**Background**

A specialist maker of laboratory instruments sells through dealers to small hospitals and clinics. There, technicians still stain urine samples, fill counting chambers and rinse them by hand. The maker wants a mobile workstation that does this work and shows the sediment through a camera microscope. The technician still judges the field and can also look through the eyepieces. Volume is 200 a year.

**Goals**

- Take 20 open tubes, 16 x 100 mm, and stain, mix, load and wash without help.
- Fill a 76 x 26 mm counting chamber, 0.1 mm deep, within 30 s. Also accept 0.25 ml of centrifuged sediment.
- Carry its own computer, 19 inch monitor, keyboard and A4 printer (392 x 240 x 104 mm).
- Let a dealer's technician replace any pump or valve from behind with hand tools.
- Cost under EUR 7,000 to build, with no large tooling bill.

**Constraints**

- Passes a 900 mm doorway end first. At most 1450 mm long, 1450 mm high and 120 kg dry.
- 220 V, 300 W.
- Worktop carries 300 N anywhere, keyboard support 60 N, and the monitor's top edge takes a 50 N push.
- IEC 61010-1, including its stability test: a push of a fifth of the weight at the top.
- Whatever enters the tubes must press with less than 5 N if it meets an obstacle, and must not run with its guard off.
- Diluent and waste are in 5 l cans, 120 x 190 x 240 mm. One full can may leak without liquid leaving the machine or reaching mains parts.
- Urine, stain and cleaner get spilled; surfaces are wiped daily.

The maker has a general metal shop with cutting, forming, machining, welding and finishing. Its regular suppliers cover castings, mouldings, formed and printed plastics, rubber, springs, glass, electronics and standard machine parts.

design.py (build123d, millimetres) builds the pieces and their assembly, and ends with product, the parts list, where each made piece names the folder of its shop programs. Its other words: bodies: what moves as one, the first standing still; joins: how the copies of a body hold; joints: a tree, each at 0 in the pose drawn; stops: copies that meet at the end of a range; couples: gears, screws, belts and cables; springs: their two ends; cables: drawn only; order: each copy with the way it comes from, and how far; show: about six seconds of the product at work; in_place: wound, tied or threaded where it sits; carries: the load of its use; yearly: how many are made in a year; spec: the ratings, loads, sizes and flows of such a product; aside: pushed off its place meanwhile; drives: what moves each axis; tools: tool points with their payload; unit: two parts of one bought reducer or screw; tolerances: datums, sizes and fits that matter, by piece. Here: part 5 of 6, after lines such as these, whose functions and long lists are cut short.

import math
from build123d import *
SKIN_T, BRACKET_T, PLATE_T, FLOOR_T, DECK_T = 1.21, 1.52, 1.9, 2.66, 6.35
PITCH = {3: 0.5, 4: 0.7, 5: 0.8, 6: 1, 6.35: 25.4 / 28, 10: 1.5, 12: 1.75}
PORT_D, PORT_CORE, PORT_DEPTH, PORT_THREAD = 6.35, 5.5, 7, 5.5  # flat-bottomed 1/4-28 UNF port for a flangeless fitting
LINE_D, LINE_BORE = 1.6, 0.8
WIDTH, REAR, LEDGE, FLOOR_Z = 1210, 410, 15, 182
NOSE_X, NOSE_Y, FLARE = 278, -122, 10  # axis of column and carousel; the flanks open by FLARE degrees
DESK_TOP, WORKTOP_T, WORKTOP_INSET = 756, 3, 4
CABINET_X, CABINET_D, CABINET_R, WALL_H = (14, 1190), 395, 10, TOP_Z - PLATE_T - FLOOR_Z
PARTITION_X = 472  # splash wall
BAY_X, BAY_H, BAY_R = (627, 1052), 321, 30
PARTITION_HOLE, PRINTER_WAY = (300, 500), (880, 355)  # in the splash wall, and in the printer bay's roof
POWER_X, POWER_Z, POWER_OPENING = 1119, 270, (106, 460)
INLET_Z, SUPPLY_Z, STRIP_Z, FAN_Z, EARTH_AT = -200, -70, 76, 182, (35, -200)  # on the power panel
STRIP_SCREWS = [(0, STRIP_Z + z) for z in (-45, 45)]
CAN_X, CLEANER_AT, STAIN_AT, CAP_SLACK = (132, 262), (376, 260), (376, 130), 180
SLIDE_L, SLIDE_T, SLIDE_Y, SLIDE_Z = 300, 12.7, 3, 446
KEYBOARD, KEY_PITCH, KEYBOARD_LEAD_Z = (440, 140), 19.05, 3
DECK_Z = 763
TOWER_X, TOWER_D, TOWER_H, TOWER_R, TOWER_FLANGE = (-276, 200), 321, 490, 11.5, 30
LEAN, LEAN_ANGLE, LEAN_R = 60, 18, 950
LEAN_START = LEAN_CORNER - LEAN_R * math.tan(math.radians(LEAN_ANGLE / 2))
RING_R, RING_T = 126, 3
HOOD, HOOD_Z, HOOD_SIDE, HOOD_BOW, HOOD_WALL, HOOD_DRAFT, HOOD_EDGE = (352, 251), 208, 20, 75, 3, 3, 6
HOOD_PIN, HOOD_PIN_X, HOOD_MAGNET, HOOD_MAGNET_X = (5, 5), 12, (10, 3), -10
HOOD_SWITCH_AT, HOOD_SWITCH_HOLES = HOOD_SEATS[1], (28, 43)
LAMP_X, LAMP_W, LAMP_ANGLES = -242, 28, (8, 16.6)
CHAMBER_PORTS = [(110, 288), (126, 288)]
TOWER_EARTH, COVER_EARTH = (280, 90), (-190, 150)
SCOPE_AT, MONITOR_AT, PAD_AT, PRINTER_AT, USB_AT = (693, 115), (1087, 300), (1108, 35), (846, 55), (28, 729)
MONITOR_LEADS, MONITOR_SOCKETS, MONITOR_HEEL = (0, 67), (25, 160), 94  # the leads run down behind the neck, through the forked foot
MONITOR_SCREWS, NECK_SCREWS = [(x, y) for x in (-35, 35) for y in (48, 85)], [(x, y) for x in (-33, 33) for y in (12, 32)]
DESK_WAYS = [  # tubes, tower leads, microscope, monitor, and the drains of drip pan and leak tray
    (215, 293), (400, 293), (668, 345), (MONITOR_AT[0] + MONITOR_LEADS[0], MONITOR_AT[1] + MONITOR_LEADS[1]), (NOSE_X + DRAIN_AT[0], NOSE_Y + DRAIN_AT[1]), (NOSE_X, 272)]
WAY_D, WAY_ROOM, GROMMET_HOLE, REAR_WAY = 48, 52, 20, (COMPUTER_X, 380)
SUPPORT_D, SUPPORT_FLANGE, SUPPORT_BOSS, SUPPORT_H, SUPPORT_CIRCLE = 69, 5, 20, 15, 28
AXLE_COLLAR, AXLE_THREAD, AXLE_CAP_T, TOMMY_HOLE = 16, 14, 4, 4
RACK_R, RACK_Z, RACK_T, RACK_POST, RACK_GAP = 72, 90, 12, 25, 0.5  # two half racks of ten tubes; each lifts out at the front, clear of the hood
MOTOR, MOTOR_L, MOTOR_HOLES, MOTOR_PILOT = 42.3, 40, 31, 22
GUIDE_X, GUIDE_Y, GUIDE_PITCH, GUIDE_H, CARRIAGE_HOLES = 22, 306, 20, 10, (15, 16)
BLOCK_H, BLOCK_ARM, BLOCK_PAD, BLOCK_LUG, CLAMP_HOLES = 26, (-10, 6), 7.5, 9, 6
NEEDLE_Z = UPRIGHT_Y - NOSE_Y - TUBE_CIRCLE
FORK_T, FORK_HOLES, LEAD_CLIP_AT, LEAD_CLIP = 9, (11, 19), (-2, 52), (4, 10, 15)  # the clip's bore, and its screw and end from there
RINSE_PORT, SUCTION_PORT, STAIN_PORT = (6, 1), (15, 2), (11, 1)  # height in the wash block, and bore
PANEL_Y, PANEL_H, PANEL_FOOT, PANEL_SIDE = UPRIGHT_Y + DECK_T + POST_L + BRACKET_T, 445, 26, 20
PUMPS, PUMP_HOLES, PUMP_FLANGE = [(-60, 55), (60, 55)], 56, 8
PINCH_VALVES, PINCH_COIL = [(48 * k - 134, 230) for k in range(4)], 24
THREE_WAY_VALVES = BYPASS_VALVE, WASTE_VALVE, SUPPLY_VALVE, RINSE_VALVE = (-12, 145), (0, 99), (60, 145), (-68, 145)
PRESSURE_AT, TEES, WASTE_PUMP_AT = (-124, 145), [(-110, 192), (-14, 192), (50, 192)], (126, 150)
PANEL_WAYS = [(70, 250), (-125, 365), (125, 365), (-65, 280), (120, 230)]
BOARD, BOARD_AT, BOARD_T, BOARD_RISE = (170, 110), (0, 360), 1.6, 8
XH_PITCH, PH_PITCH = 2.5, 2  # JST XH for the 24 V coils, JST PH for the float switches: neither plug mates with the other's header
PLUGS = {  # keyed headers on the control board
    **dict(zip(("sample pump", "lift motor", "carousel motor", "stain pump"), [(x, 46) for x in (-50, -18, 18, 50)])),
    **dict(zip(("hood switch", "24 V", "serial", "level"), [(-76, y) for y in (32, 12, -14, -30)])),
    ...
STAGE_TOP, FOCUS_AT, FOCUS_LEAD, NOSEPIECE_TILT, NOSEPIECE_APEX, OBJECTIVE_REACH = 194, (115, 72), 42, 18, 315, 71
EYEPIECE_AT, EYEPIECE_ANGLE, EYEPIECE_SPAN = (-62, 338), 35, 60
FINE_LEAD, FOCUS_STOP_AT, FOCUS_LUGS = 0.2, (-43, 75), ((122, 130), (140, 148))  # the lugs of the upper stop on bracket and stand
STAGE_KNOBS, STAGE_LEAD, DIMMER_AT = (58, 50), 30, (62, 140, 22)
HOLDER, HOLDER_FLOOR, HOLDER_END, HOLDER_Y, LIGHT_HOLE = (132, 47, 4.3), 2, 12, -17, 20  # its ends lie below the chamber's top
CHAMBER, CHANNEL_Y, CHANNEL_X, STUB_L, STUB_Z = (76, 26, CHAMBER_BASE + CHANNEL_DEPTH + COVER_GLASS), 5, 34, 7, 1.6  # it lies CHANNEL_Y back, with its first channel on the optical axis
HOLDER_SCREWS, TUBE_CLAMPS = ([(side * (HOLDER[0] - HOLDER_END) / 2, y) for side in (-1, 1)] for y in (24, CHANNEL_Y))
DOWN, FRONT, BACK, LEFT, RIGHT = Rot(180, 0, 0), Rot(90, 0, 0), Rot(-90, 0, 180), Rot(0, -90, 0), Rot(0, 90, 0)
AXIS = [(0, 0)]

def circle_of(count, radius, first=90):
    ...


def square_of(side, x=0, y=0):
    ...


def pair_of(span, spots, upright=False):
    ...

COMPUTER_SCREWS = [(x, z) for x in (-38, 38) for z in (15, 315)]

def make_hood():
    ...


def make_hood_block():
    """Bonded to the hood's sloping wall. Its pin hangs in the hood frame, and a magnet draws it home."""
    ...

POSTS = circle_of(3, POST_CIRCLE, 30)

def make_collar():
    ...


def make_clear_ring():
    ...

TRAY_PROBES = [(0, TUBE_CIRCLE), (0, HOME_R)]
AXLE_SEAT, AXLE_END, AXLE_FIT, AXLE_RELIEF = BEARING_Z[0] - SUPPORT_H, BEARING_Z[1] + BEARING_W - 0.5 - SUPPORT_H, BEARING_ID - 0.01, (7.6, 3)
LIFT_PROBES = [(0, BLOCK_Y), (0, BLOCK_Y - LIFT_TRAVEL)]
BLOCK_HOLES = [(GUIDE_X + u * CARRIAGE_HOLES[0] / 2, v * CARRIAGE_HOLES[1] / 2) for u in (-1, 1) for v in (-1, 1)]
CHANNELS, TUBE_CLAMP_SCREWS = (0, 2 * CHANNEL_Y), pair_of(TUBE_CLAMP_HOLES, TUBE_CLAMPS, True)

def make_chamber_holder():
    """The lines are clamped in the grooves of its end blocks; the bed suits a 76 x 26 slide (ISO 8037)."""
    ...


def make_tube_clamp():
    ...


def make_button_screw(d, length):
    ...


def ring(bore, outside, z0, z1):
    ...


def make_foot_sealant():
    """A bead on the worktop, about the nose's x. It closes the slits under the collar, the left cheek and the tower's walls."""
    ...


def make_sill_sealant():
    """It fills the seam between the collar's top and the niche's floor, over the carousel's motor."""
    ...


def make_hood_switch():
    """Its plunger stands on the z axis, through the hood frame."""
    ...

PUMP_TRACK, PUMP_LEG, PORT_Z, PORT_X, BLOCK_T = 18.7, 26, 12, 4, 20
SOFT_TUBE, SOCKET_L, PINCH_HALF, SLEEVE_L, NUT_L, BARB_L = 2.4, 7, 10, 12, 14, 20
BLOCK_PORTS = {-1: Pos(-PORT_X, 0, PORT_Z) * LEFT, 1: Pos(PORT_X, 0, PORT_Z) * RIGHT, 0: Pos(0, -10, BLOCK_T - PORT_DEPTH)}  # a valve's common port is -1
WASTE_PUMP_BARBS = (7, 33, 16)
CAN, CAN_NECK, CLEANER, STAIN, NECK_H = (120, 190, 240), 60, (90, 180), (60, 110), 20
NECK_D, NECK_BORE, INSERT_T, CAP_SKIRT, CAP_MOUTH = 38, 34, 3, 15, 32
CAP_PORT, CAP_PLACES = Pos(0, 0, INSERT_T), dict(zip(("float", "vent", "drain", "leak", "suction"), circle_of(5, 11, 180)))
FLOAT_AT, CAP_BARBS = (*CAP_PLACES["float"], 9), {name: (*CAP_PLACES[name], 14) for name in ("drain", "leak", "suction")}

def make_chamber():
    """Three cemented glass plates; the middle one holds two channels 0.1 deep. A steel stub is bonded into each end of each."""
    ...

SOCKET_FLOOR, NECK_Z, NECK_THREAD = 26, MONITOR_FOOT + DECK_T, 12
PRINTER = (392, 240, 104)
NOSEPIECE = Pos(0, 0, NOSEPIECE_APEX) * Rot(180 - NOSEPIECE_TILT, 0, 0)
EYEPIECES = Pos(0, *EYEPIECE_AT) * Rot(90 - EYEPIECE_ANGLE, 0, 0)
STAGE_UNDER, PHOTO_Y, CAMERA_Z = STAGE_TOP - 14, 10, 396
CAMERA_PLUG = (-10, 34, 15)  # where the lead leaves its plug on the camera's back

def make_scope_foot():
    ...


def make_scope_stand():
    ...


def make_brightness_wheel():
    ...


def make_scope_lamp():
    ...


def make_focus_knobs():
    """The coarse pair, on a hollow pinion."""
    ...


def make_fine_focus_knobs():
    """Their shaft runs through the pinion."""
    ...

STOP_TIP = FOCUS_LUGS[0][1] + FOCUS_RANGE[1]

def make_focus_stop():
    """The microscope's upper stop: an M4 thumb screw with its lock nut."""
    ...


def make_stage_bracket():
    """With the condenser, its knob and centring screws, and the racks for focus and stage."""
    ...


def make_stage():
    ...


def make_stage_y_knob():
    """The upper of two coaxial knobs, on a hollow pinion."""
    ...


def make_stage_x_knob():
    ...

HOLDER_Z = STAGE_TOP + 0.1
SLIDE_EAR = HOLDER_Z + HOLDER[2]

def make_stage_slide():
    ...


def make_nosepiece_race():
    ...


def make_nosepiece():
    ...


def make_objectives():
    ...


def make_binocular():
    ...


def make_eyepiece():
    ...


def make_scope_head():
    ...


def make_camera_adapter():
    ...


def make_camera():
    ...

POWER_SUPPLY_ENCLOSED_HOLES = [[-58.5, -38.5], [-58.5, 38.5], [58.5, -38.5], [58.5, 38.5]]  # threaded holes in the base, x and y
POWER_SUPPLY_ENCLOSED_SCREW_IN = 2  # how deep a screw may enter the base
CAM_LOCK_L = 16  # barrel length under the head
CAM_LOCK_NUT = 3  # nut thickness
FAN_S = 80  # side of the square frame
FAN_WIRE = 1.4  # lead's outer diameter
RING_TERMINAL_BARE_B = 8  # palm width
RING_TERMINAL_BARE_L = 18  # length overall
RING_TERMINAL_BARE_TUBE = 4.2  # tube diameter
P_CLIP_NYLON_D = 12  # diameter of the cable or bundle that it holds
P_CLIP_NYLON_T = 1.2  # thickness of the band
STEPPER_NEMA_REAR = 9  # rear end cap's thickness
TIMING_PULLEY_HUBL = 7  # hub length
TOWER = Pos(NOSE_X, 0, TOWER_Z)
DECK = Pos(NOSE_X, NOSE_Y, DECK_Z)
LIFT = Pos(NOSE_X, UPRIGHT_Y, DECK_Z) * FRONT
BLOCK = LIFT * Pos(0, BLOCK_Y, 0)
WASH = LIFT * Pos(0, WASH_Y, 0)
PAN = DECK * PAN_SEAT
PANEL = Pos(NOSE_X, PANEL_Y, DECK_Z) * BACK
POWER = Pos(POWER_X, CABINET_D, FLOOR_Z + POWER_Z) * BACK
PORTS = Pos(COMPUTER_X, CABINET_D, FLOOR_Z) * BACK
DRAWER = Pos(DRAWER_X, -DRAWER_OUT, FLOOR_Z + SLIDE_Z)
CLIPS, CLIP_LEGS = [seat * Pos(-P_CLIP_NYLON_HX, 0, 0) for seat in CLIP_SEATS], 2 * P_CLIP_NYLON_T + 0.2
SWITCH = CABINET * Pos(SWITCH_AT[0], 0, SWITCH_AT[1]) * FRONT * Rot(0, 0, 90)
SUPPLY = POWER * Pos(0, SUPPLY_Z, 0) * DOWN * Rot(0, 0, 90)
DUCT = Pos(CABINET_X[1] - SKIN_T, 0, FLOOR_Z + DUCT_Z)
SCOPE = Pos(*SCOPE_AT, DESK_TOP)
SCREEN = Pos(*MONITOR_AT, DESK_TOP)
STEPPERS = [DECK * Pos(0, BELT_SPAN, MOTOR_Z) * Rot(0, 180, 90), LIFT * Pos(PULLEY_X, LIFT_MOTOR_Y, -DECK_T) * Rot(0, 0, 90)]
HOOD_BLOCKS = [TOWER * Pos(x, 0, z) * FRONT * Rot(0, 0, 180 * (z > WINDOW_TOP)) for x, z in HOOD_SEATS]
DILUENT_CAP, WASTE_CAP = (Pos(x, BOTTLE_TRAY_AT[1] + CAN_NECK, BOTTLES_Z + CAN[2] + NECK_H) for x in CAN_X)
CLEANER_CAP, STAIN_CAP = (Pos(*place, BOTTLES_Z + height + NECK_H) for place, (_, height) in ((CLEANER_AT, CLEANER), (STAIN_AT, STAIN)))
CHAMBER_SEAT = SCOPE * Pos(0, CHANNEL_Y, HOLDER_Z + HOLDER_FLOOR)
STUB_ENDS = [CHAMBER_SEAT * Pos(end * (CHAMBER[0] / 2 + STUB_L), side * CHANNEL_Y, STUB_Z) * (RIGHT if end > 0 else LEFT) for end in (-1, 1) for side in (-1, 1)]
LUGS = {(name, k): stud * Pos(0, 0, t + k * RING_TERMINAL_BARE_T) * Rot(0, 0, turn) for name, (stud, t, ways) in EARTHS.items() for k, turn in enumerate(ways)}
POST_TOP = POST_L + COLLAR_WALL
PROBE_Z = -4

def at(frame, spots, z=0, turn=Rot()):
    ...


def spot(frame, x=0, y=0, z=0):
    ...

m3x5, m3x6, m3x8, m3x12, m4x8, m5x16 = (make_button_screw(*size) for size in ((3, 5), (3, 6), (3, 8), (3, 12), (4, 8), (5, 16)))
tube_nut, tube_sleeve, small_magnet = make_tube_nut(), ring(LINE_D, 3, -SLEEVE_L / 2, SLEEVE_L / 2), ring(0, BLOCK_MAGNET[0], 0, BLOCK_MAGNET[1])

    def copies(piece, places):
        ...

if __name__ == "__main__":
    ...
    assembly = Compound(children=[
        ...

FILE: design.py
        TOWER * Pos(0, 0, HOOD_Z + HOOD[1] / 2) * FRONT * make_hood(),  # Hood-1
        *copies(make_hood_block(), HOOD_BLOCKS),  # Hood block
        *copies(ring(0, HOOD_MAGNET[0], 0, HOOD_MAGNET[1]), [place * Pos(HOOD_MAGNET_X, 0, 0) for place in HOOD_BLOCKS]),  # Hood magnet
        TOWER * Pos(HOOD_SWITCH_AT[0], 0, HOOD_SWITCH_AT[1]) * FRONT * make_hood_switch(),  # Hood switch-1
        *copies(m3x8, [TOWER * Pos(HOOD_SWITCH_AT[0] + x, 0, HOOD_SWITCH_AT[1]) * FRONT for x in HOOD_SWITCH_HOLES]),  # Hood switch screw
        Pos(NOSE_X, NOSE_Y, DESK_TOP) * make_collar(),  # Collar-1
        DECK * Pos(0, 0, POST_TOP) * make_clear_ring(),  # Clear ring-1
        *copies(make_button_screw(3, 16), at(DECK, POSTS, POST_TOP + RING_T)),  # Ring screw
        Pos(NOSE_X, 0, DESK_TOP) * make_foot_sealant(),  # Foot sealant-1
        TOWER * make_sill_sealant(),  # Sill sealant-1

        SCOPE * make_scope_foot(),  # Microscope foot-1
        SCOPE * make_scope_stand(),  # Microscope stand-1
        SCOPE * make_scope_lamp(),  # Microscope lamp-1
        SCOPE * Pos(*DIMMER_AT) * make_brightness_wheel(),  # Brightness wheel-1
        SCOPE * Pos(0, *FOCUS_AT) * RIGHT * make_focus_knobs(),  # Focus knobs-1
        SCOPE * Pos(0, *FOCUS_AT) * RIGHT * make_fine_focus_knobs(),  # Fine focus knobs-1
        SCOPE * Pos(*FOCUS_STOP_AT) * make_focus_stop(),  # Focus stop-1
        SCOPE * make_stage_bracket(),  # Stage bracket-1
        SCOPE * make_stage(),  # Stage-1
        SCOPE * make_stage_slide(),  # Stage slide-1
        SCOPE * Pos(*STAGE_KNOBS) * make_stage_y_knob(),  # Stage y knob-1
        SCOPE * Pos(*STAGE_KNOBS) * make_stage_x_knob(),  # Stage x knob-1
        SCOPE * NOSEPIECE * make_nosepiece_race(),  # Nosepiece race-1
        SCOPE * NOSEPIECE * make_nosepiece(),  # Nosepiece-1
        SCOPE * NOSEPIECE * make_objectives(),  # Objectives-1
        SCOPE * make_scope_head(),  # Microscope head-1
        SCOPE * make_binocular(),  # Binocular-1
        *copies(make_eyepiece(), at(SCOPE * EYEPIECES, pair_of(EYEPIECE_SPAN, AXIS))),  # Eyepiece
        SCOPE * Pos(0, PHOTO_Y, 0) * make_camera_adapter(),  # Camera adapter-1
        SCOPE * Pos(0, PHOTO_Y, CAMERA_Z) * make_camera(),  # Camera-1
        SCOPE * Pos(0, 0, HOLDER_Z) * make_chamber_holder(),  # Chamber holder-1
        CHAMBER_SEAT * make_chamber(),  # Counting chamber-1
        *copies(tube_sleeve, STUB_ENDS),  # Chamber sleeve
        *copies(make_tube_clamp(), at(SCOPE, TUBE_CLAMPS, SLIDE_EAR)),  # Tube clamp
        *copies(m3x5, at(SCOPE, TUBE_CLAMP_SCREWS, SLIDE_EAR + SKIN_T)),  # Tube clamp screw
        *copies(m3x6, at(SCOPE, HOLDER_SCREWS, SLIDE_EAR + 2)),  # Holder screw, thread lock
    ])


WHITE, PURPLE, BLACK, GREY = "#f1f1f3 paint", "#702c82 paint", "#17171a plastic", "#3a3c42 plastic"
STEEL, TUBING, ALUMINIUM, ACETAL, STAINLESS = "steel DC01", "mild steel S235", "aluminium 6061-T6", "acetal (POM)", "stainless steel 303"
MICROSCOPE = "trinocular microscope, rack and pinion focus with friction brake, coaxial fine focus reducer 0.2 mm a turn and upper stop, cross stage, four objectives, LED lamp 230 V 6 W"
CASTORS_SOLD = {"Castor": "medical twin-wheel castor 100, M12 x 24 stem, 100 kg", "Braked castor": "medical twin-wheel castor 100, M12 x 24 stem, brake, 100 kg"}
STEPPER = "NEMA stepper motor 17, 42 x 40, D shaft 5, 0.42 N m"
PUMP = "peristaltic pump, three rollers, 0.059 ml a turn, on a NEMA 17 stepper motor 42 x 40, 0.42 N m, 24 V"
PINCH_VALVE = "solenoid pinch valve with its silicone tube 0.8 x 2.4, normally closed, 24 V 4 W"
TUBE_NUT, TUBE_SLEEVE = "flangeless fitting 1/4-28 with ferrule, for 1.6 mm tube", "silicone sleeve 1 x 3, 12 long, stretched over 1.6 mm tube"
GUIDE = "profile rail and carriage miniature 9, long, 200 long, 2.55 kN"
SLIDE = "ball-bearing drawer slide 35 x 300, full extension, 25 kg"
HINGE, CAM_LOCK = "weld-on bullet hinge 10 x 50, 18 kg a pair", "cam lock 19 x 16, cam 35, 2 keys, keyed alike"
AXIAL_FAN, SLIDE_SCREW = "axial fan 80 x 80 x 25, 24 V, 64 m3/h", "wafer-head screw M4 x 5, head 8 x 1.5"
GROMMET_8, GROMMET_20 = "rubber grommet for an 8 mm hole, 8 x 5, 1 mm panel", "rubber grommet for a 20 mm hole, 20 x 15, 1.5 mm panel"
GROMMET_50, SEALANT = "rubber grommet for a 50 mm hole, 50 x 42, 1.5 mm panel", "elastic sealant, MS polymer, white, from a cartridge"
ROCKER = "lit rocker switch 32 x 25, cut-out 30.2 x 22.2, 2-pole, 16 A, 230 V"
DISPLAY, INKJET, LAMPS = "LCD monitor 19 inch with desk neck, 230 V 20 W", "A4 inkjet printer 230 V 12 W", "membrane strip with five LED lamps, 5 V"
SUPPLY_24V = "enclosed power supply 24 V 150 W, 6.5 A, 159 x 97 x 30"
SMALL_PULLEY, HALL = "timing pulley GT2, 20 teeth, 6 mm belt, bore 5", "Hall sensor, either pole, 4 mT, flange mount 25.5 x 11 x 3, 5 V"


def made(folder, material, finish, **more):
    return {"folder": folder, "material": material, "finish": finish, **more}


def unit(name, material, finish, grams, threads=(), **more):
    return {"bought": name, "material": material, "finish": finish, "grams": grams, **({"threads": list(threads)} if threads else {}), **more}


def threads(d, spots, z0, z1, male=False, pitch=None):
    return [{"male": male, "d": d, "pitch": pitch or PITCH[d], "from": [x, y, z0], "to": [x, y, z1]} for x, y in spots]


def port_threads(places, male=False):
    start, end = (9, 2) if male else (PORT_DEPTH, PORT_DEPTH - PORT_THREAD)
    return [{"male": male, "d": PORT_D, "pitch": PITCH[PORT_D], "from": spot(place, z=start), "to": spot(place, z=end)} for place in places]


def block_threads(ports):
    return port_threads(list(BLOCK_PORTS.values())[:ports])


def set_screw_threads(end, male):
    z = TIMING_PULLEY_HUBL / 2
    return [{"male": male, "d": 3, "pitch": PITCH[3], "from": [2.5 * x, 2.5 * y, z], "to": [end * x, end * y, z]} for x, y in ((1, 0), (0, 1))]


def named(piece, *numbers):
    return [f"{piece}-{k}" for k in numbers]


def every(piece, count):
    return named(piece, *range(1, count + 1))


def one(*pieces):
    return [f"{piece}-1" for piece in pieces]


def joined(how, host, guests):
    return [[guest, host, how] for guest in guests]


UP, UNDER, AHEAD, BEHIND, LEFTWARD, RIGHTWARD = [0, 0, 1], [0, 0, -1], [0, -1, 0], [0, 1, 0], [-1, 0, 0], [1, 0, 0]


def put(names, source=UP, travel=40):
    return {"put": [names] if isinstance(names, str) else names, "from": source, "travel": travel}


def thread_in(names, *path):
    """path: straight moves from the place outward."""
    return {"put": [names] if isinstance(names, str) else names, "path": [list(move) for move in path]}


def group(name, first, *steps):
    return {"group": name, "steps": [{"put": [first] if isinstance(first, str) else first}, *steps]}


# The axle, and all screws of carousel and lift that join metal to metal, get thread lock. It cracks acrylic and ABS, so screws through plastic go in dry
STANDARD = {
    "ISO7380 M3x3": ["Supply screw"],
    "ISO7380 M3x5": ["Carousel motor screw, thread lock", "Tube clamp screw"],
    "ISO7380 M3x6": ["Carousel sensor screw", "Board screw", "Holder screw, thread lock"],
    "ISO7380 M3x8": ["Lift sensor screw", "Panel tie screw", "Fluid part screw", "Pinch valve screw", "Hood switch screw"],
    "ISO7380 M3x12": ["Tray top screw", "Clamp screw", "Pump screw"],
    "ISO7380 M3x16": ["Ring screw", "Crash sensor screw"],
    "ISO7380 M4x8": ["Duct screw", "Clip screw", "Power panel screw", "Computer screw", "Port cover screw", "Service cover screw", "Cover screw"],
    "ISO7380 M4x10": ["Socket strip screw"],
    "ISO7380 M4x12": ["Fan screw", "Lead clip screw"],
    "ISO7380 M5x10": ["Tower screw"],
    "ISO7380 M5x16": ["Monitor screw", "Deck screw"],
    "ISO7380 M6x16": ["Frame screw"],
    "ISO4762 M3x8": ["Guide screw"],
    "ISO4762 M3x10": ["Lift motor screw", "Block screw"],
    "ISO4762 M3x16": ["Pulley screw", "Buffer screw", "Tie screw", "Rack screw", "Wash block screw"],
    "ISO4762 M4x8": ["Bracket screw, thread lock", "Bridge screw", "Fluid panel screw, thread lock"],
    "ISO4762 M4x10": ["Support screw"],
    "ISO4762 M4x12": ["Foot screw", "Upright screw"],
    "ISO10642 M3x12": ["Turntable screw", "Inlet screw"],
    "ISO10642 M3x16": ["Post screw", "Tray base screw"],
    "ISO10642 M4x16": ["Monitor neck screw"],
    "ISO10642 M5x12": ["Axle screw, thread lock"],
    "TAPPING 3.5x9.5": ["Drawer front screw"],
    "CLINCH M4": ["Back nut", "Hanger nut", "Clip nut", "Duct nut", "Drawer nut", "Cover nut"],
    "CLINCH M3": ["Pan nut", "Panel nut"],
    "ISO10511 M3": ["Inlet nut"],
    "STANDOFF M3x4": ["Probe standoff"],
    "STANDOFF M3x8": ["Board standoff"],
    "STUD M4x10": ["Earth stud"],
    "ISO4032 M4": ["Earth nut"],
    "DIN137 M4": ["Earth washer"],
    "ISO10511 M4": ["Fan nut"],
    "ISO7089 M4": ["Clip washer"],
    "FOOT 10x3": ["Door bumper"],
    "ISO7040 M5": ["Idler nut"],
    "ISO7089 M5": ["Idler washer", "Monitor washer"],
    "ISO7089 M6": ["Frame washer"],
    "DIN6799 4": ["Idler clip"],
    "ISO2338 4x14": ["Drive pin"],
    "BEARING 6001": ["Bearing inner ring", "Bearing outer ring"],
    "MAGNET 6x3": ["Block magnet", "Drawer magnet"],
    "MAGNET 10x5": ["Tray magnet"],
    "MAGNET 10x3": ["Hood magnet"],
}

CAP_THREADS = port_threads([CAP_PORT])

PIECES = {
    "Front rail": made("front_rail", TUBING, "dark grey paint"),
    "Rear rail": made("front_rail", TUBING, "dark grey paint"),
    "Cross tie": made("cross_tie", TUBING, "dark grey paint"),
    "Long outrigger": made("long_outrigger", TUBING, "dark grey paint"),
    "Short outrigger": made("short_outrigger", TUBING, "dark grey paint"),
    "Castor boss": made("castor_boss", TUBING, "dark grey paint"),
    "Frame boss": made("frame_boss", TUBING, "dark grey paint"),
    "Desk boss": made("desk_boss", TUBING, WHITE),
    "Plinth": made("plinth", "ABS", PURPLE),
    "Desk skin": made("desk_skin", "ABS", PURPLE),
    "Worktop": made("worktop", "phenolic laminate", "#f6f6f8 plastic"),
    "Cabinet floor": made("cabinet_floor", STEEL, WHITE),
    "Cabinet top": made("cabinet_top", STEEL, WHITE),
    "Cabinet front": made("cabinet_front", STEEL, WHITE),
    "Cabinet left wall": made("cabinet_left", STEEL, WHITE),
    "Column": made("column", STEEL, WHITE),
    "Cabinet back": made("cabinet_back", STEEL, WHITE),
    "Partition": made("partition", STEEL, WHITE),
    "Bay liner": made("bay_liner", STEEL, WHITE),
    "Slide hanger": made("slide_hanger", STEEL, WHITE),
    "Desk rib": made("desk_rib", STEEL, WHITE),
    "Cable duct": made("cable_duct", STEEL, "zinc steel"),
    "Door": made("door", STEEL, WHITE),
    "Service cover": made("service_cover", STEEL, WHITE),
    "Port cover": made("port_cover", STEEL, "zinc steel"),
    "Power panel": made("power_panel", STEEL, WHITE),
    "Bottle tray": made("bottle_tray", "PP", "#c9ccd0 plastic"),
    "Drawer tray": made("drawer_tray", STEEL, WHITE),
    "Drawer front": made("drawer_front", "ABS", PURPLE),
    "Tower shell": made("tower_shell", STEEL, WHITE),
    "Tower left wall": made("tower_left", STEEL, WHITE),
    "Left cheek": made("left_cheek", STEEL, WHITE),
    "Right cheek": made("right_cheek", STEEL, WHITE),
    "Hood frame": made("hood_frame", STEEL, WHITE),
    "Niche": made("niche", STEEL, WHITE),
    "Tower cover": made("tower_cover", STEEL, WHITE),
    "Hood": made("hood", "ABS", WHITE),
    "Hood block": made("hood_block", "ABS", "white plastic"),
    "Collar": made("collar", "ABS", WHITE),
    "Clear ring": made("clear_ring", "acrylic", "#6f8fc0 clear"),
    "Deck": made("deck", ALUMINIUM, "aluminium"),
    "Axle support": made("support", ALUMINIUM, "aluminium", threads=threads(10, AXIS, SUPPORT_H, 0)),
    "Axle": made("axle", STAINLESS, "stainless steel", threads=threads(10, AXIS, -AXLE_RELIEF[1], -AXLE_THREAD, True)),
    "Axle cap": made("axle_cap", STAINLESS, "stainless steel"),
    "Inner spacer": made("inner_spacer", ALUMINIUM, "aluminium"),
    "Outer spacer": made("outer_spacer", ALUMINIUM, "aluminium"),
    "Bearing hub": made("bearing_hub", ALUMINIUM, "aluminium"),
    "Turntable": made("turntable", ALUMINIUM, "aluminium"),
    "Motor bracket": made("motor_bracket", STEEL, "zinc steel"),
    "Pan bridge": made("bridge", "aluminium 5052-H32", "aluminium"),
    "Drip pan": made("drip_pan", "PP", "#5d7396 plastic"),
    "Post": made("post", ALUMINIUM, "aluminium"),
    "Tray base": made("tray_base", "PVC", "white plastic"),  # resin holds on it, and not on acetal
    "Tray hub": made("tray_hub", ACETAL, "white plastic"),
    "Tray top": made("tray_top", "acrylic", "clear"),
    "Tray knob": made("tray_knob", ACETAL, GREY),
    "Upright": made("upright", ALUMINIUM, "aluminium"),
    "Upright foot": made("upright_foot", "aluminium 6063-T6", "aluminium"),
    "Idler shaft": made("idler_shaft", STAINLESS, "stainless steel"),
    "Needle block": made("needle_block", "PVC", "white plastic"),
    "Sample needle": made("sample_needle", "stainless steel 316", "stainless steel"),
    "Stain needle": made("stain_needle", "stainless steel 316", "stainless steel"),
    "Needle collar": made("needle_collar", "stainless steel 316", "stainless steel"),
    "Fluid panel": made("fluid_panel", STEEL, "zinc steel"),
    "Control board": made("control_board", "FR4", "green"),
    "Chamber holder": made("chamber_holder", ALUMINIUM, "black anodised aluminium"),
    "Wash block": made("wash_block", "PVC", "white plastic"),
    "Needle spring": made("needle_spring", "stainless steel 304", "stainless steel"),
    "Rack base": made("rack_base", "PVC", "white plastic"),
    "Cable upstand": made("cable_upstand", "PVC", "white plastic"),
    "Tower hook": made("tower_hook", TUBING, WHITE),
    "Seam strip": made("seam_strip", STEEL, WHITE),
    "Tube clamp": made("tube_clamp", "stainless steel 304", "stainless steel"),
    "Monitor foot": made("monitor_foot", ALUMINIUM, "#17171a anodised"),
    "Leak tray": made("leak_tray", "PP", "#5d7396 plastic"),
    "Lobe outrigger": made("lobe_outrigger", TUBING, "dark grey paint"),

    **{f"{kind} {part}": unit(sold, *data) for kind, sold in CASTORS_SOLD.items() for part, data in {
        "stem": ("steel", "zinc steel", 90, threads(12, AXIS, 0, 24, True)),
        "body": ("PA6", "#d6d3c6 plastic", 190),
        "cap": ("PA6", "#2c2a24 plastic", 40),
        "wheels": ("PA6", "#cfcaba plastic", 200),
        "tyre": ("polyurethane", "#4a483e plastic", 45),
    }.items()},
    "Foam tape": unit("double-sided acrylic foam tape 25 x 1, 240 long", "foam", "grey foam", 4),
    "Braked castor pedal": unit(CASTORS_SOLD["Braked castor"], "PA6", "#d6d3c6 plastic", 8),
    "Desk adhesive": unit("elastic adhesive, MS polymer, trowelled 1 thick", "rubber", "white rubber", 750),
    "Boss sealant": unit(SEALANT, "rubber", "white rubber", 1),
    "Foot sealant": unit(SEALANT, "rubber", "white rubber", 4),
    "Sill sealant": unit(SEALANT, "rubber", "white rubber", 1),
    "Slide cabinet rail": unit(SLIDE, "zinc steel", "zinc steel", 111),
    "Slide middle rail": unit(SLIDE, "zinc steel", "zinc steel", 105),
    "Slide drawer rail": unit(SLIDE, "zinc steel", "zinc steel", 84),
    **{piece: unit(SLIDE_SCREW, "zinc steel", "zinc steel", 1, threads(4, AXIS, 0, -5, True)) for piece in ("Hanger screw", "Drawer screw, thread lock")},
    "Hinge pin half": unit(HINGE, TUBING, WHITE, 18.5),
    "Hinge ring": unit(HINGE, "brass", "brass", 0.4),
    "Hinge door half": unit(HINGE, TUBING, WHITE, 10.6),
    "Lock barrel": unit(CAM_LOCK, "zinc die-cast", "chrome", 17.6, threads(19, AXIS, 0, -CAM_LOCK_L, True, 1)),
    "Lock nut": unit(CAM_LOCK, "zinc steel", "zinc steel", 3.2, threads(19, AXIS, -PLATE_T, -PLATE_T - CAM_LOCK_NUT, False, 1)),
    "Lock plug": unit(CAM_LOCK, "zinc die-cast, with a zinc steel cam", "zinc steel", 22.5),
    "Mains switch": unit(ROCKER, "PA66", BLACK, 12),
    "Mains rocker": unit(ROCKER, "PC", "#12603f plastic", 4),
    "Mains inlet": unit("IEC appliance inlet C14, 10 A, with fuse, screwed, 6.3 mm tabs", "PA6", BLACK, 18),
    "Power supply": unit(SUPPLY_24V, "aluminium", "aluminium", 480, threads(3, POWER_SUPPLY_ENCLOSED_HOLES, 0, POWER_SUPPLY_ENCLOSED_SCREW_IN)),
    "Terminal cover": unit(SUPPLY_24V, "PC", "clear", 2),
    "Socket strip": unit("IEC outlet block, four ways, 230 V 10 A", "PA6", BLACK, 140, threads(4, [(x, y - STRIP_Z) for x, y in STRIP_SCREWS], 0, -10)),
    "Fan frame": unit(AXIAL_FAN, "pbt, glass-filled", BLACK, 43.5),
    "Fan rotor": unit(AXIAL_FAN, "pbt, glass-filled, on a steel ring magnet", GREY, 30),
    "Earth terminal": unit("bare ring terminal 2.5 mm2, M4", "copper, tinned", "tin", 1.2),
    "Cabinet grommet": unit(GROMMET_20, "rubber", "black rubber", 1.9),
    "Panel grommet": unit(GROMMET_20, "rubber", "black rubber", 1.9),
    "Printer grommet": unit(GROMMET_50, "rubber", "black rubber", 8.5),
    "Rear grommet": unit(GROMMET_50, "rubber", "black rubber", 8.5),
    "Tube grommet": unit(GROMMET_8, "rubber", "#d8d8dc rubber", 0.5),
    "USB grommet": unit("rubber grommet for a 25 mm hole, 25 x 19, 2 mm panel", "rubber", "black rubber", 3),
    "Cable clip": unit("nylon P-clip 12 mm, 10 wide, M4, black", "PA6", BLACK, 1, flexible=True),
    "Cable tie": unit("cable tie 7.6 x 200, nylon, 540 N", "PA66", "white plastic", 3.1),
    "USB socket": unit("twin USB-A socket with hub, plate 60 x 26, barrel for a 22 hole, with lead", "ABS", "white plastic", 15),
    "Status lamp strip": unit(LAMPS, "PET", "#9c99a8 plastic", 6),
    "Hood switch": unit("door interlock switch with plunger, 24 V 10 A", "PA6", BLACK, 12, threads(3, [(x, 0) for x in HOOD_SWITCH_HOLES], -SKIN_T, -SKIN_T - 8)),
    "Computer": unit("panel-mount industrial computer 95 x 300 x 330 with video capture and RS-232, 230 V 120 W", "steel", BLACK, 5500, threads(4, COMPUTER_SCREWS, 0, -9)),
    "Monitor neck": unit(DISPLAY, "steel, in a plastic cover", BLACK, 500, threads(4, NECK_SCREWS, NECK_Z, NECK_Z + NECK_THREAD)),
    "Monitor case": unit(DISPLAY, "ABS", BLACK, 1400),
    "Monitor screen": unit(DISPLAY, "glass", "#e796ae plastic", 1200),
    "Keyboard": unit("USB keyboard, 440 x 140", "ABS", "#2b2c31 plastic", 600),
    "Mouse": unit("wireless mouse", "ABS", BLACK, 90),
    "Desk pad": unit("mouse pad 150 x 140, self-adhesive", "rubber", "#2b2d33 rubber", 30),
    "Printer": unit(INKJET, "ABS", BLACK, 3300),
    "Paper support": unit(INKJET, "ABS", BLACK, 120),
    "Can": unit("jerry can 5 l", "HDPE", "white plastic", 220, threads(NECK_D, [(0, CAN_NECK)], CAN[2] + NECK_H, CAN[2] + 4, True, 3)),
    "Cleaner bottle": unit("bottle 1 l, neck 38", "HDPE", "white plastic", 70, threads(NECK_D, AXIS, CLEANER[1] + NECK_H, CLEANER[1] + 4, True, 3)),
    "Stain bottle": unit("bottle 250 ml, neck 38", "HDPE", "#7a4a22 plastic", 30, threads(NECK_D, AXIS, STAIN[1] + NECK_H, STAIN[1] + 4, True, 3)),
    "Diluent cap": unit("vented cap insert 38 with 1/4-28 port, dip tube 250 and plug-in reed float switch", "PP", "blue plastic", 28, CAP_THREADS),
    "Waste cap": unit("vented cap insert 38 with 1/4-28 port, three barbs and plug-in reed float switch", "PP", "red plastic", 22, CAP_THREADS),  # it opens at 4.2 l
    "Cleaner cap with level sensor": unit("vented cap insert 38 with 1/4-28 port, dip tube 190 and plug-in reed float switch", "PP", "yellow plastic", 24, CAP_THREADS),
    "Stain cap": unit("vented cap insert 38 with 1/4-28 port and dip tube 120", "PP", "white plastic", 12, CAP_THREADS),
    "Cap ring": unit("open screw cap 38 x 3, hole 32, the union nut of a cap insert", "PP", "white plastic", 7, threads(NECK_D, AXIS, 0, -CAP_SKIRT, False, 3)),
    "Stepper caps": unit(STEPPER, "die-cast aluminium", "aluminium", 53, threads(3, square_of(MOTOR_HOLES), 0, -4.5)),
    "Stepper stator": unit(STEPPER, "laminated steel", "black paint", 223),
    "Stepper shaft": unit(STEPPER, STAINLESS, "ground steel", 4),
    "Stepper leads": unit(STEPPER, "copper wire in pvc", "red plastic", 0.2),
    "Motor pulley": unit(SMALL_PULLEY, "aluminium 6061", "aluminium", 6, set_screw_threads(8, False)),
    "Motor pulley set screws": unit(SMALL_PULLEY, "steel 45H", "black steel", 0.45, set_screw_threads(7.5, True)),
    "Carousel pulley": unit("timing pulley GT2, 100 teeth, 6 mm belt, bolt-on, bore 23, with a centring recess 44 E7", "aluminium", "aluminium", 68),
    "Idler": unit("timing idler pulley GT2, 20 teeth, on two ball bearings, bore 5", "aluminium", "aluminium", 5),
    "Carousel belt": unit("timing belt GT2, 6 wide, endless, 400 long, 200 teeth", "rubber", "black rubber", 3, flexible=True),
    "Lift belt": unit("timing belt GT2, 6 wide, endless, 520 long, 260 teeth", "rubber", "black rubber", 4, flexible=True),
    "Belt clamp": unit("toothed clamp plate for GT2 belt, 6 wide", "aluminium", "aluminium", 4),
    "Guide rail": unit(GUIDE, "bearing steel", "ground steel", 76),
    "Guide carriage": unit(GUIDE, "bearing steel", "ground steel", 26, threads(3, [(y, x - GUIDE_X) for x, y in BLOCK_HOLES], GUIDE_H, GUIDE_H - 3)),
    "Buffer": unit("rubber end buffer 18 on a steel sleeve, M3", "rubber", "black rubber", 1),
    "Carousel home sensor": unit(HALL, "PBT", BLACK, 2),
    "Lift home sensor": unit(HALL, "PBT", BLACK, 2),
    "Drain fitting": unit("bulkhead drain M10 x 1 with 6 mm barb", "PP", "white plastic", 2, threads(10, AXIS, 0, -10, True, 1)),
    "Drain gasket": unit("flat gasket 10 x 14 x 0.5, silicone", "silicone", "white rubber", 0.1),
    "Drain nut": unit("nut M10 x 1 for the bulkhead drain", "PP", "white plastic", 1, threads(10, AXIS, 0, 4, False, 1)),
    "Pan washer": unit("PTFE washer 3 x 8 x 1", "PTFE", "white plastic", 0.1),
    "Crash sensor": unit("fork light barrier, gap 10, output on when lit, with high-flex lead, 5 V", "PBT", BLACK, 4),
    "Lead clip": unit("nylon P-clip 4 mm, 10 wide, M4, black", "PA6", BLACK, 0.5, flexible=True),
    "Rack post": unit("hexagon standoff M3 x 25, female-female, 5.5 across flats, nickel-plated brass", "brass", "nickel", 4.8, threads(3, AXIS, 0, 8) + threads(3, AXIS, RACK_POST, RACK_POST - 8)),
    **{piece: unit(TUBE_NUT, "acetal", "white plastic", 0.6, port_threads([Pos()], True)) for piece in ("Tube nut", "Cap tube nut", "Wash tube nut")},
    "Suction barb": unit("barb fitting 1/4-28 for hose of 2.4 bore", "PP", "white plastic", 0.4, port_threads([Pos()], True)),
    **{piece: unit(TUBE_SLEEVE, "silicone", "white rubber", 0.1) for piece in ("Needle sleeve", "Chamber sleeve")},
    "Pinch tube": unit(PINCH_VALVE, "silicone", "white rubber", 0.2),
    "Waste pump": unit("diaphragm liquid pump, 0.6 l/min, self-priming, 24 V 4 W", "PP", BLACK, 70),
    "Sample tube": unit("test tube 16 x 100", "PS", "clear", 5),
    "Pump motor": unit(PUMP, "laminated steel", "black paint", 276),
    "Pump head": unit(PUMP, "PPS", "#d9d6cc plastic", 35),
    "Pump rotor": unit(PUMP, "acetal", "#2f6fb0 plastic", 12),
    "Pump tube": unit(PUMP, "silicone", "#e8d9a0 rubber", 1),
    "Pump cover": unit(PUMP, "PC", "clear", 4),
    "Pinch valve": unit(PINCH_VALVE, "steel", "nickel", 110),
    "Three-port valve": unit("solenoid isolation valve, three ports 1/4-28, PEEK, 24 V 3 W", "PEEK", "#c9b98f plastic", 60, block_threads(3)),
    "Tee": unit("panel tee, ports 1/4-28, PEEK", "PEEK", "#c9b98f plastic", 14, block_threads(3)),
    "Pressure sensor": unit("flow-through pressure sensor, -1 to 2 bar, 5 V", "PPS", BLACK, 16, block_threads(2)),
    "Counting chamber": unit("two-channel counting chamber 76 x 26, 0.1 deep, with grid and four steel stubs 1.6 x 7", "glass", "clear", 15),
    "Microscope foot": unit(MICROSCOPE, "steel", BLACK, 500),
    "Microscope stand": unit(MICROSCOPE, "die-cast aluminium", "#f3f2ec paint", 2400, threads(4, [FOCUS_STOP_AT], *FOCUS_LUGS[1][::-1])),
    "Microscope lamp": unit(MICROSCOPE, "ABS", BLACK, 120),
    "Focus knobs": unit(MICROSCOPE, "ABS", "#2a2a2e plastic", 195),
    "Fine focus knobs": unit(MICROSCOPE, "ABS", "#2a2a2e plastic", 55),
    "Focus stop": unit(MICROSCOPE, "steel", "nickel", 5, threads(4, AXIS, FOCUS_LUGS[1][1], STOP_TIP, True)),
    "Stage bracket": unit(MICROSCOPE, "die-cast aluminium", "black paint", 500),
    "Stage": unit(MICROSCOPE, "die-cast aluminium", "black paint", 476),
    "Stage slide": unit(MICROSCOPE, "die-cast aluminium", "black paint", 110),
    "Stage y knob": unit(MICROSCOPE, "aluminium", "black paint", 24),
    "Stage x knob": unit(MICROSCOPE, "aluminium", "black paint", 20),
    "Brightness wheel": unit(MICROSCOPE, "ABS", BLACK, 8),
    "Nosepiece race": unit(MICROSCOPE, "die-cast aluminium", "dark grey paint", 90),
    "Nosepiece": unit(MICROSCOPE, "brass", "chrome", 200),
    "Objectives": unit(MICROSCOPE, "brass", "chrome", 280),
    "Microscope head": unit(MICROSCOPE, "die-cast aluminium", "#e6e3d2 paint", 700),
    "Binocular": unit(MICROSCOPE, "die-cast aluminium", "#3c3c46 paint", 350),
    "Eyepiece": unit(MICROSCOPE, "aluminium", "black paint", 80),
    "Camera adapter": unit(MICROSCOPE, "aluminium", "black paint", 110, threads(25.4, AXIS, CAMERA_Z, CAMERA_Z + 4, True, 25.4 / 32)),
    "Camera": unit("colour video camera, C-mount, 12 V 3 W, video and supply on one 4-pole lead", "aluminium", "#d4d4d6 paint", 400, threads(25.4, AXIS, 0, 4, False, 25.4 / 32)),
    **{piece: {"bought": size, "material": "stainless steel A2", "finish": "stainless steel"} for piece, size in (("Tray stud, thread lock", "ROD M6x50"), ("Needle clip", "DIN6799 4"), ("Pan screw", "ISO7380 M3x8"))},
    **{piece: {"bought": size} for size, pieces in STANDARD.items() for piece in pieces},
}


# Cables and tubes

def cable(d, finish, *corners):
    """Straight runs between corners, each rounded to 3.5 diameters. A corner is a point on the frame, or (body, point)."""
    bodies = [c[0] if len(c) == 2 else "frame" for c in corners]
    points = [Vector(*(c[1] if len(c) == 2 else c)) for c in corners]
    runs = [b - a for a, b in zip(points, points[1:])]
    stops = [(bodies[0], points[0], runs[0])]
    for k, (before, after) in enumerate(zip(runs, runs[1:]), 1):
        room = min(before.length * (0.9 if k == 1 else 0.48), after.length * (0.9 if k == len(runs) - 1 else 0.48))
        cut = min(room, max(2, 3.5 * d * math.tan(math.radians(before.get_angle(after)) / 2)))
        stops += [(bodies[k], points[k] - before.normalized() * cut, before), (bodies[k], points[k] + after.normalized() * cut, after)]
    stops.append((bodies[-1], points[-1], runs[-1]))
    return {"d": d, "finish": finish, "through": [[body, [round(v, 2) for v in point], [round(v, 3) for v in run.normalized()]] for body, point, run in stops]}


def on_panel(x, y, z):
    return spot(PANEL, x, y, z)


def on_board(plug, height=0, pin=0, pitch=XH_PITCH, turn=0):
    """pin: -1 and 1 for the two pins of a header, 0 for its middle."""
    return spot(PANEL * Pos(*BOARD_AT, BOARD_RISE - BRACKET_T + BOARD_T) * Pos(*PLUGS[plug]) * Rot(0, 0, turn), pin * pitch / 2, 0, height)


def barrel(stud, k=0, out=0):
    """The end of a stud's k-th lug; the wire leaves it rising from the sheet."""
    return spot(LUGS[stud, k], RING_TERMINAL_BARE_L - RING_TERMINAL_BARE_B / 2 + out, 0, RING_TERMINAL_BARE_TUBE / 2 + out / 5)


def through_clip(side, k):
    """From behind through the left (0) or right (1) clip as its upper (1) or lower (-1) cord, and down to the printer bay's roof."""
    x, y, z = spot(CLIPS[side], 3 * k, 0, P_CLIP_NYLON_D / 2 + P_CLIP_NYLON_T)
    return (x, y + 35, z), (x, y - 38 - 5 * k, z), (x, y - 38 - 5 * k, FLOOR_Z + BAY_H + 18)

def lying(y, x_from, x_to):
    """A run across the roof of the printer bay."""
    return (x_from, y, FLOOR_Z + BAY_H + 18), (x_to, y, FLOOR_Z + BAY_H + 18)


def to_computer(k, y):
    """Out through the rear grommet, and down to the computer's k-th socket."""
    u, v = [(0, 0), *circle_of(6, 6.5)][k]
    x, z, out, socket = REAR_WAY[0] + u, FLOOR_Z + REAR_WAY[1] + v, CABINET_D + 26 + 7 * k, spot(PORTS, -18, 255 - 20 * (k - 1), -8) if k else spot(PORTS, 0, 59, -14)
    return (x, y, z), (x, out, z), (socket[0], out, socket[2]), socket


def to_tower(k, *above):
    """Through the splash wall, and up through the desk."""
    (u, v), (x, y) = circle_of(2, 3)[k], DESK_WAYS[1]
    lane, z = PARTITION_HOLE[0] + u, FLOOR_Z + PARTITION_HOLE[1] + v
    return (PARTITION_X + 24 + 8 * k, lane, z - 60), (PARTITION_X + 24 + 8 * k, lane, z), (x + 8 * k - 8, lane, z), (x + 8 * k - 8, y, z + 40), *above


def rising(k, plug):
    x, y, (px, _, pz) = DESK_WAYS[1][0] + 8 * k - 8, DESK_WAYS[1][1], on_board(plug)
    return (x, y, pz), (px, y, pz), on_board(plug)


def to_board(d, plug, hole, k, *start, pin=0):
    """From in front of the fluid panel, through one of its grommets in the k-th place, to a header."""
    u, v = [*circle_of(7, 5.2), (0, 0)][k]
    x, _, z = on_panel(PANEL_WAYS[hole][0] + u, PANEL_WAYS[hole][1] + v, 0)
    lane, over = PANEL_Y - 62 - 5 * k, 26 + 4.5 * k
    return cable(d, CORES[pin], *start, (start[-1][0], lane, start[-1][2]), (x, lane, z), (x, on_board(plug, over)[1], z), on_board(plug, over, pin), on_board(plug, 0, pin))


def slack_loop(end, way_at):
    """From over a cap up to a way through the desk, in a loop that lets its bottle be drawn to the door."""
    (x, y, z), (wx, wy) = end, way_at
    return (x, y, z + 50), (x, y - CAP_SLACK, 570), (wx, y - CAP_SLACK, 650), (wx, wy, 700)


def from_float(cap, plug, turn, u, v, pin):
    """One of a float switch's two cores, from its plug on the cap."""
    (x, y, z), (wx, wy), (px, py, pz) = spot(cap * Pos(0.8 * pin, 0, 0), *FLOAT_AT), DESK_WAYS[1], on_board(plug, 0, pin, PH_PITCH, turn)
    lane = wx + u - 0.8 * pin
    return cable(1.5, CORES[-pin], (x, y, z), *slack_loop((x, y, z), (lane, wy + v)), (lane, wy + v, pz + pin), (px, wy + v, pz + pin), (px, py, pz))


def from_block(lane, *start):
    """From points over the needle block's top through its clip, which squeezes lead and line by 0.2, in a slack loop to the fluid panel."""
    (x, y), level, z = PANEL_WAYS[0], LEAD_CLIP[0] / 2 + P_CLIP_NYLON_T, LEAD_CLIP_AT[1] + lane
    moving = [("needle lift", spot(BLOCK, u, BLOCK_H / 2 + v, w)) for u, v, w in (*start, (22, level, z), (-45, level, z))]
    return *moving, on_panel(x + 3 * lane, y - 12, -205), on_panel(x + 3 * lane, y, -150), on_panel(x + 3 * lane, y, 46 + 8 * lane)


def motor_leads(k, out=0):
    return spot(STEPPERS[k], 0, -MOTOR / 2 - 12 - out, 0.6 * STEPPER_NEMA_REAR - MOTOR_L)


def outlet(k, out=0):
    return spot(POWER, 0, STRIP_Z + 27 * k - 40.5, -33 - out)


def terminal(k, out=0):
    """The supply's screws, from 0: L, N, earth, -V, -V, +V, +V. A two-core cable ends between its two."""
    return spot(SUPPLY, 74 + out, 9.5 * k - 40.75, 20)


def to_fan(k, pin):
    """One of the fan's two cores, from the supply's k-th screw to the channel in the fan's flange."""
    lane = POWER * Pos(pin, pin * FAN_WIRE / 2, 0)
    corners = ((32, -160, -42), (32, FAN_Z - 70, -42), (60, FAN_Z, -42), (58, FAN_Z, -5), (FAN_S / 2 - pin, FAN_Z, -FAN_WIRE / 2))
    return cable(FAN_WIRE, CORES[pin], terminal(k), terminal(k, 16), *[spot(lane, *corner) for corner in corners])


def tab(z, out=0):
    return spot(SWITCH, z, 0, -26 - out)


CORD, SHEATH, EARTH_WIRE, CLEAR_TUBE = "black rubber", "grey rubber", "#8fbf2a plastic", "clear"
CORES = {-1: "red plastic", 0: SHEATH, 1: "black plastic"}
SCOPE_WAY, MONITOR_WAY = DESK_WAYS[2:4]
PRINTER_BACK = PRINTER_AT[1] + PRINTER[1]


def from_monitor(k):
    """From the mains (-1) or video (1) socket down behind the neck."""
    (x, z), y = MONITOR_SOCKETS, MONITOR_LEADS[1]
    return [spot(SCREEN, *p) for p in ((k * x, SOCKET_FLOOR, z), (k * x, y, z), (5 * k, y, 60))] + [(MONITOR_WAY[0] + 5 * k, MONITOR_WAY[1], 684 + 3 * k)]


def from_printer(k):
    """From the USB (-1) or mains (1) socket up through the bay's roof."""
    (x, y), z = PRINTER_WAY, FLOOR_Z + 40
    return [(x + 40 * k, PRINTER_BACK, z), (x + 40 * k, y, z), (x + 5 * k, y, FLOOR_Z + BAY_H - 60), (x + 5 * k, y, FLOOR_Z + BAY_H + 35)]


def from_scope(k):
    return [(SCOPE_WAY[0] - 7 * k, SCOPE_WAY[1], z) for z in (DESK_TOP + 24, 684 + 3 * k)]


MAINS = [
    cable(6, CORD, spot(POWER, 0, INLET_Z + 3, -30.5), spot(POWER, 0, INLET_Z + 3, -95), *lying(300, POWER_X, 610), (610, 90, 540), tab(10, 64), tab(10)),
    cable(6, CORD, tab(0), tab(0, 40), (600, 66, 530), *lying(292, 600, 1075), (1075, 292, 440), spot(POWER, 0, STRIP_Z - 88, -50), spot(POWER, 0, STRIP_Z - 60, -30)),
    cable(6, CORD, spot(POWER, -15, STRIP_Z - 60, -30), spot(POWER, -15, STRIP_Z - 85, -45), spot(POWER, -40, -180, -45), terminal(0.5, 35), terminal(0.5)),
    cable(6, CORD, outlet(1), outlet(1, 32), *lying(330, 1070, 610), *to_computer(0, 330)),
    cable(6, CORD, *from_monitor(-1), *through_clip(1, -1), (1135, 262, 530), outlet(3, 60), outlet(3)),
    cable(6, CORD, spot(SCOPE, -17, 184, 24), *from_scope(-1), *through_clip(0, -1), (1050, 244, 521), (1090, 262, 535), outlet(2, 45), outlet(2)),
    cable(5, CORD, *from_printer(1), (1040, PRINTER_WAY[1], 538), (1085, 310, 530), outlet(0, 52), outlet(0)),
]

EARTH_WIRES = [cable(3, EARTH_WIRE, *corners) for corners in (
    (spot(POWER, 0, INLET_Z + 7, -30.5), spot(POWER, 0, INLET_Z + 7, -52), spot(POWER, -55, INLET_Z - 22, -52), barrel("inlet", 0, 22), barrel("inlet")),
    (barrel("right"), barrel("right", 0, 17), spot(POWER, -8, -245, -62), spot(POWER, 15, STRIP_Z - 100, -62), spot(POWER, 15, STRIP_Z - 82, -33), spot(POWER, 15, STRIP_Z - 60, -33)),
    (barrel("right", 1), barrel("right", 1, 18), (1063, 300, 200), (1084, 300, 218), barrel("power panel", 0, 16), barrel("power panel")),
    (barrel("power panel", 1), barrel("power panel", 1, 12), terminal(2, 13), terminal(2)),
    (barrel("left"), barrel("left", 0, 20), (38, 372, 450), ("door", (78, 372, 450)), ("door", barrel("door", 0, 20)), ("door", barrel("door"))),
    (barrel("left", 1), barrel("left", 1, 20), (DESK_WAYS[0][0] - 11, DESK_WAYS[0][1], 690), (DESK_WAYS[0][0] - 11, DESK_WAYS[0][1], DECK_Z + 25), (45, TOWER_EARTH[0], DECK_Z + 25), barrel("tower", 0, 22), barrel("tower")),
    (barrel("tower", 1), barrel("tower", 1, 20), (30, 285, 1080), (88, 295, 1080), barrel("tower cover", 0, 20), barrel("tower cover")),
    (barrel("middle"), barrel("middle", 0, 20), (640, 378, 700), (690, 378, 700), barrel("service cover", 0, 20), barrel("service cover")),
)]

COMPUTER_LEADS = [
    cable(6, CORD, *from_monitor(1), *through_clip(1, 1), *lying(322, 1020, 610), *to_computer(1, 322)),
    cable(6, CORD, *[spot(SCOPE * Pos(0, PHOTO_Y + run, CAMERA_Z), *CAMERA_PLUG) for run in (0, 18)], spot(SCOPE, -14, 85, 325), spot(SCOPE, -20, 165, 250), spot(SCOPE, -25, 190, 120), *from_scope(1), *through_clip(0, 1),
          (560, 215, 530), (545, 300, 545), *to_computer(2, 350)),
    cable(3, CORD, *[("drawer", spot(DRAWER, *p)) for p in ((0, 112 + KEYBOARD[1] / 2, KEYBOARD_LEAD_Z), (0, SLIDE_L + 18, KEYBOARD_LEAD_Z), (10, SLIDE_L + 18, -45))],
          (950, 170, 535), (930, 255, 535), (700, 255, 545), (610, 315, 550), *to_computer(3, 315)),  # its loop lasts for the drawer's whole travel
    cable(4, CORD, *from_printer(-1), (612, 344, 540), *to_computer(4, 344)),
    cable(3.5, CORD, (WIDTH - 15, *USB_AT), (1174, *USB_AT), spot(DUCT, -11, USB_AT[0], -42), spot(DUCT, -11, 75, -36), spot(DUCT, -11, 382, -36), (1160, 382, 540), (1160, 284, 535), *lying(284, 1100, 620), *to_computer(5, 300)),
    cable(4, SHEATH, *to_computer(6, 308)[::-1], *to_tower(1, *rising(1, "serial"))),
]

CONTROL_LEADS = [
    cable(5, SHEATH, terminal(4.5), terminal(4.5, 24), spot(POWER, 30, -175, -127), *lying(268, 1089, 560), *to_tower(0, *rising(0, "24 V"))),
    to_fan(6, -1),
    to_fan(3, 1),
    *[from_float(*lead, pin) for lead in ((CLEANER_CAP, "level", 90, 0, -9), (DILUENT_CAP, "diluent level", 0, 7, -6), (WASTE_CAP, "waste level", 0, 7, 6)) for pin in (-1, 1)],
    cable(2.6, SHEATH, *from_block(0.7, (8, FORK_T / 2, NEEDLE_Z - 15), (22, FORK_T / 2, NEEDLE_Z - 15)), on_board("crash", 46), on_board("crash")),
    to_board(3.5, "lift motor", 1, 0, motor_leads(1), motor_leads(1, 20)),
    to_board(3.5, "sample pump", 1, 3, on_panel(PUMPS[0][0], PUMPS[0][1] + MOTOR / 2, -34), on_panel(PUMPS[0][0], PUMPS[0][1] + 50, -34)),
    to_board(3.5, "stain pump", 2, 0, on_panel(PUMPS[1][0], PUMPS[1][1] + MOTOR / 2, -34), on_panel(PUMPS[1][0], PUMPS[1][1] + 50, -34)),
    to_board(3.5, "carousel motor", 2, 2, motor_leads(0), motor_leads(0, 20)),
    *[to_board(2.5, plug, 2, k, spot(PAN, -12.75, y, PROBE_Z - 1.5), spot(PAN, -40 - 2 * k, y, PROBE_Z - 1.5)) for plug, k, (_, y) in zip(("tray place", "tray home"), (3, 5), TRAY_PROBES)],
    *[to_board(2.5, plug, 2, k, spot(LIFT, -5.5, y, 1.5), spot(LIFT, -42, y, 1.5)) for plug, k, (_, y) in zip(("lift top", "lift bottom"), (1, 6), LIFT_PROBES)],
    to_board(4, "lamps", 2, 4, spot(TOWER * Pos(LAMP_X, LEAN_R, LEAN_START) * Rot(-LAMP_ANGLES[0] - 0.55, 0, 0), 0, -LEAN_R, 0)),
    to_board(4, "hood switch", 2, 7, spot(TOWER, HOOD_SWITCH_AT[0] + 20, SKIN_T + 14, HOOD_SWITCH_AT[1])),
    *[to_board(1.5, f"valve {k + 1}", 3, 2 * k + (pin > 0), on_panel(x + 2 * pin, y, -BRACKET_T - 42), pin=pin) for k, (x, y) in enumerate(PINCH_VALVES) for pin in (-1, 1)],
    *[cable(1.5, CORES[pin], on_panel(x + 2 * pin, y + 5, z), on_panel(x + 2 * pin, y + 5, 76), on_board(plug, 68, pin), on_board(plug, 0, pin))
      for plug, (x, y), z in [*[(f"valve {k + 5}", place, 48) for k, place in enumerate(THREE_WAY_VALVES)], ("waste pump", WASTE_PUMP_AT, 56)] for pin in (-1, 1)],
    cable(2.5, SHEATH, on_panel(*PRESSURE_AT, BLOCK_T), on_panel(*PRESSURE_AT, 60), on_board("pressure", 52), on_board("pressure")),
]


def line(*corners):
    """PTFE tube, 1.6 x 0.8. Each end sits in a flangeless fitting, or in silicone that is stretched over it."""
    return cable(LINE_D, CLEAR_TUBE, *corners)


def hose(*corners):
    """Soft PVC, 4 x 2.4, on barbs."""
    return cable(4, CLEAR_TUBE, *corners)


def drain_hose(start, barb, *corners):
    """Soft PVC, 8 x 5.5. It falls all the way from a sump to the waste can."""
    return cable(8, CLEAR_TUBE, spot(start, z=-20), *corners, spot(WASTE_CAP * Pos(0, 0, 70), *CAP_BARBS[barb]), spot(WASTE_CAP, *CAP_BARBS[barb]))


def from_port(place, side, out=10):
    """From a port's floor out through its nut. side: -1 and 1 for the two ends, 0 for the branch."""
    return [spot(PANEL * Pos(*place) * BLOCK_PORTS[side], z=z) for z in (0, NUT_L + out)]


def to_port(place, side, out=10):
    return from_port(place, side, out)[::-1]


def from_pump(k, side):
    """From one end of a pump's tube up to the level of the waste valve."""
    return [on_panel(PUMPS[k][0] + side * PUMP_TRACK, y, PORT_Z) for y in (PUMPS[k][1] + PUMP_LEG, WASTE_VALVE[1])]


def from_waste_pump(side):
    (x, y), (u, v, z) = WASTE_PUMP_AT, WASTE_PUMP_BARBS
    return on_panel(x + side * u, y + v, z), on_panel(x + side * u, y + v + 20, z), on_panel(x + side * u, y + v + 20, 60 + 15 * side)


def to_wash_block(k):
    """Through the fluid panel, and past the upright's left edge."""
    (x, y), (u, v) = PANEL_WAYS[4], circle_of(3, 3.5)[k]
    return on_panel(x + u, y + v, 45 + 8 * k), on_panel(x + u, y + v, -90), spot(WASH, -52 - 4 * k, SUCTION_PORT[0], 20)


def to_bottle(k, cap, end=(0, 0, CAP_PORT.position.Z)):
    u, v = [*circle_of(4, 6), (0, 0)][k]
    wx, wy, (x, y, z) = DESK_WAYS[0][0] + u, DESK_WAYS[0][1] + v, spot(cap, *end)
    return (wx, wy, DECK_Z + 40), *slack_loop((x, y, z), (wx, wy))[::-1], (x, y, z)


def to_pinch_valve(k):
    (x, y), tee = PINCH_VALVES[k], TEES[k // 2]
    return line(from_port(tee, 2 * (k % 2) - 1)[0], on_panel(x, tee[1], PORT_Z), on_panel(x, y - PINCH_HALF, PORT_Z))


def chamber_line(k):
    """From pinch valve k through the tower's wall and a clamp to the chamber: two lines go to its left end, two round to its right end."""
    (x, y), side, end = PINCH_VALVES[k], 2 * (k % 2) - 1, 2 * (k // 2) - 1
    wall_y, wall_z = CHAMBER_PORTS[k // 2][0], CHAMBER_PORTS[k // 2][1] + side
    reach, level, edge = HOLDER[0] / 2 + 10 + 2 * side, HOLDER_Z + HOLDER_FLOOR + STUB_Z, HOLDER_Y - 6 - 1.2 * side
    stage = [spot(SCOPE, u, edge, level) for u in (-reach - 20, reach) if end > 0] + [spot(SCOPE, end * reach, CHANNELS[k % 2], level), spot(STUB_ENDS[k])]
    return line(on_panel(x, y + PINCH_HALF, PORT_Z), on_panel(x, y + 24 + 2.5 * k, PORT_Z), on_panel(-178 - 2.5 * k, y + 24 + 2.5 * k, PORT_Z), spot(TOWER, 178 + 2.5 * k, wall_y, wall_z),
                spot(TOWER, TOWER_X[1] + 20, wall_y, wall_z), (550, wall_y - 10 * (end > 0) + 2 * side, DESK_TOP + 150), *[("stage x", p) for p in stage])
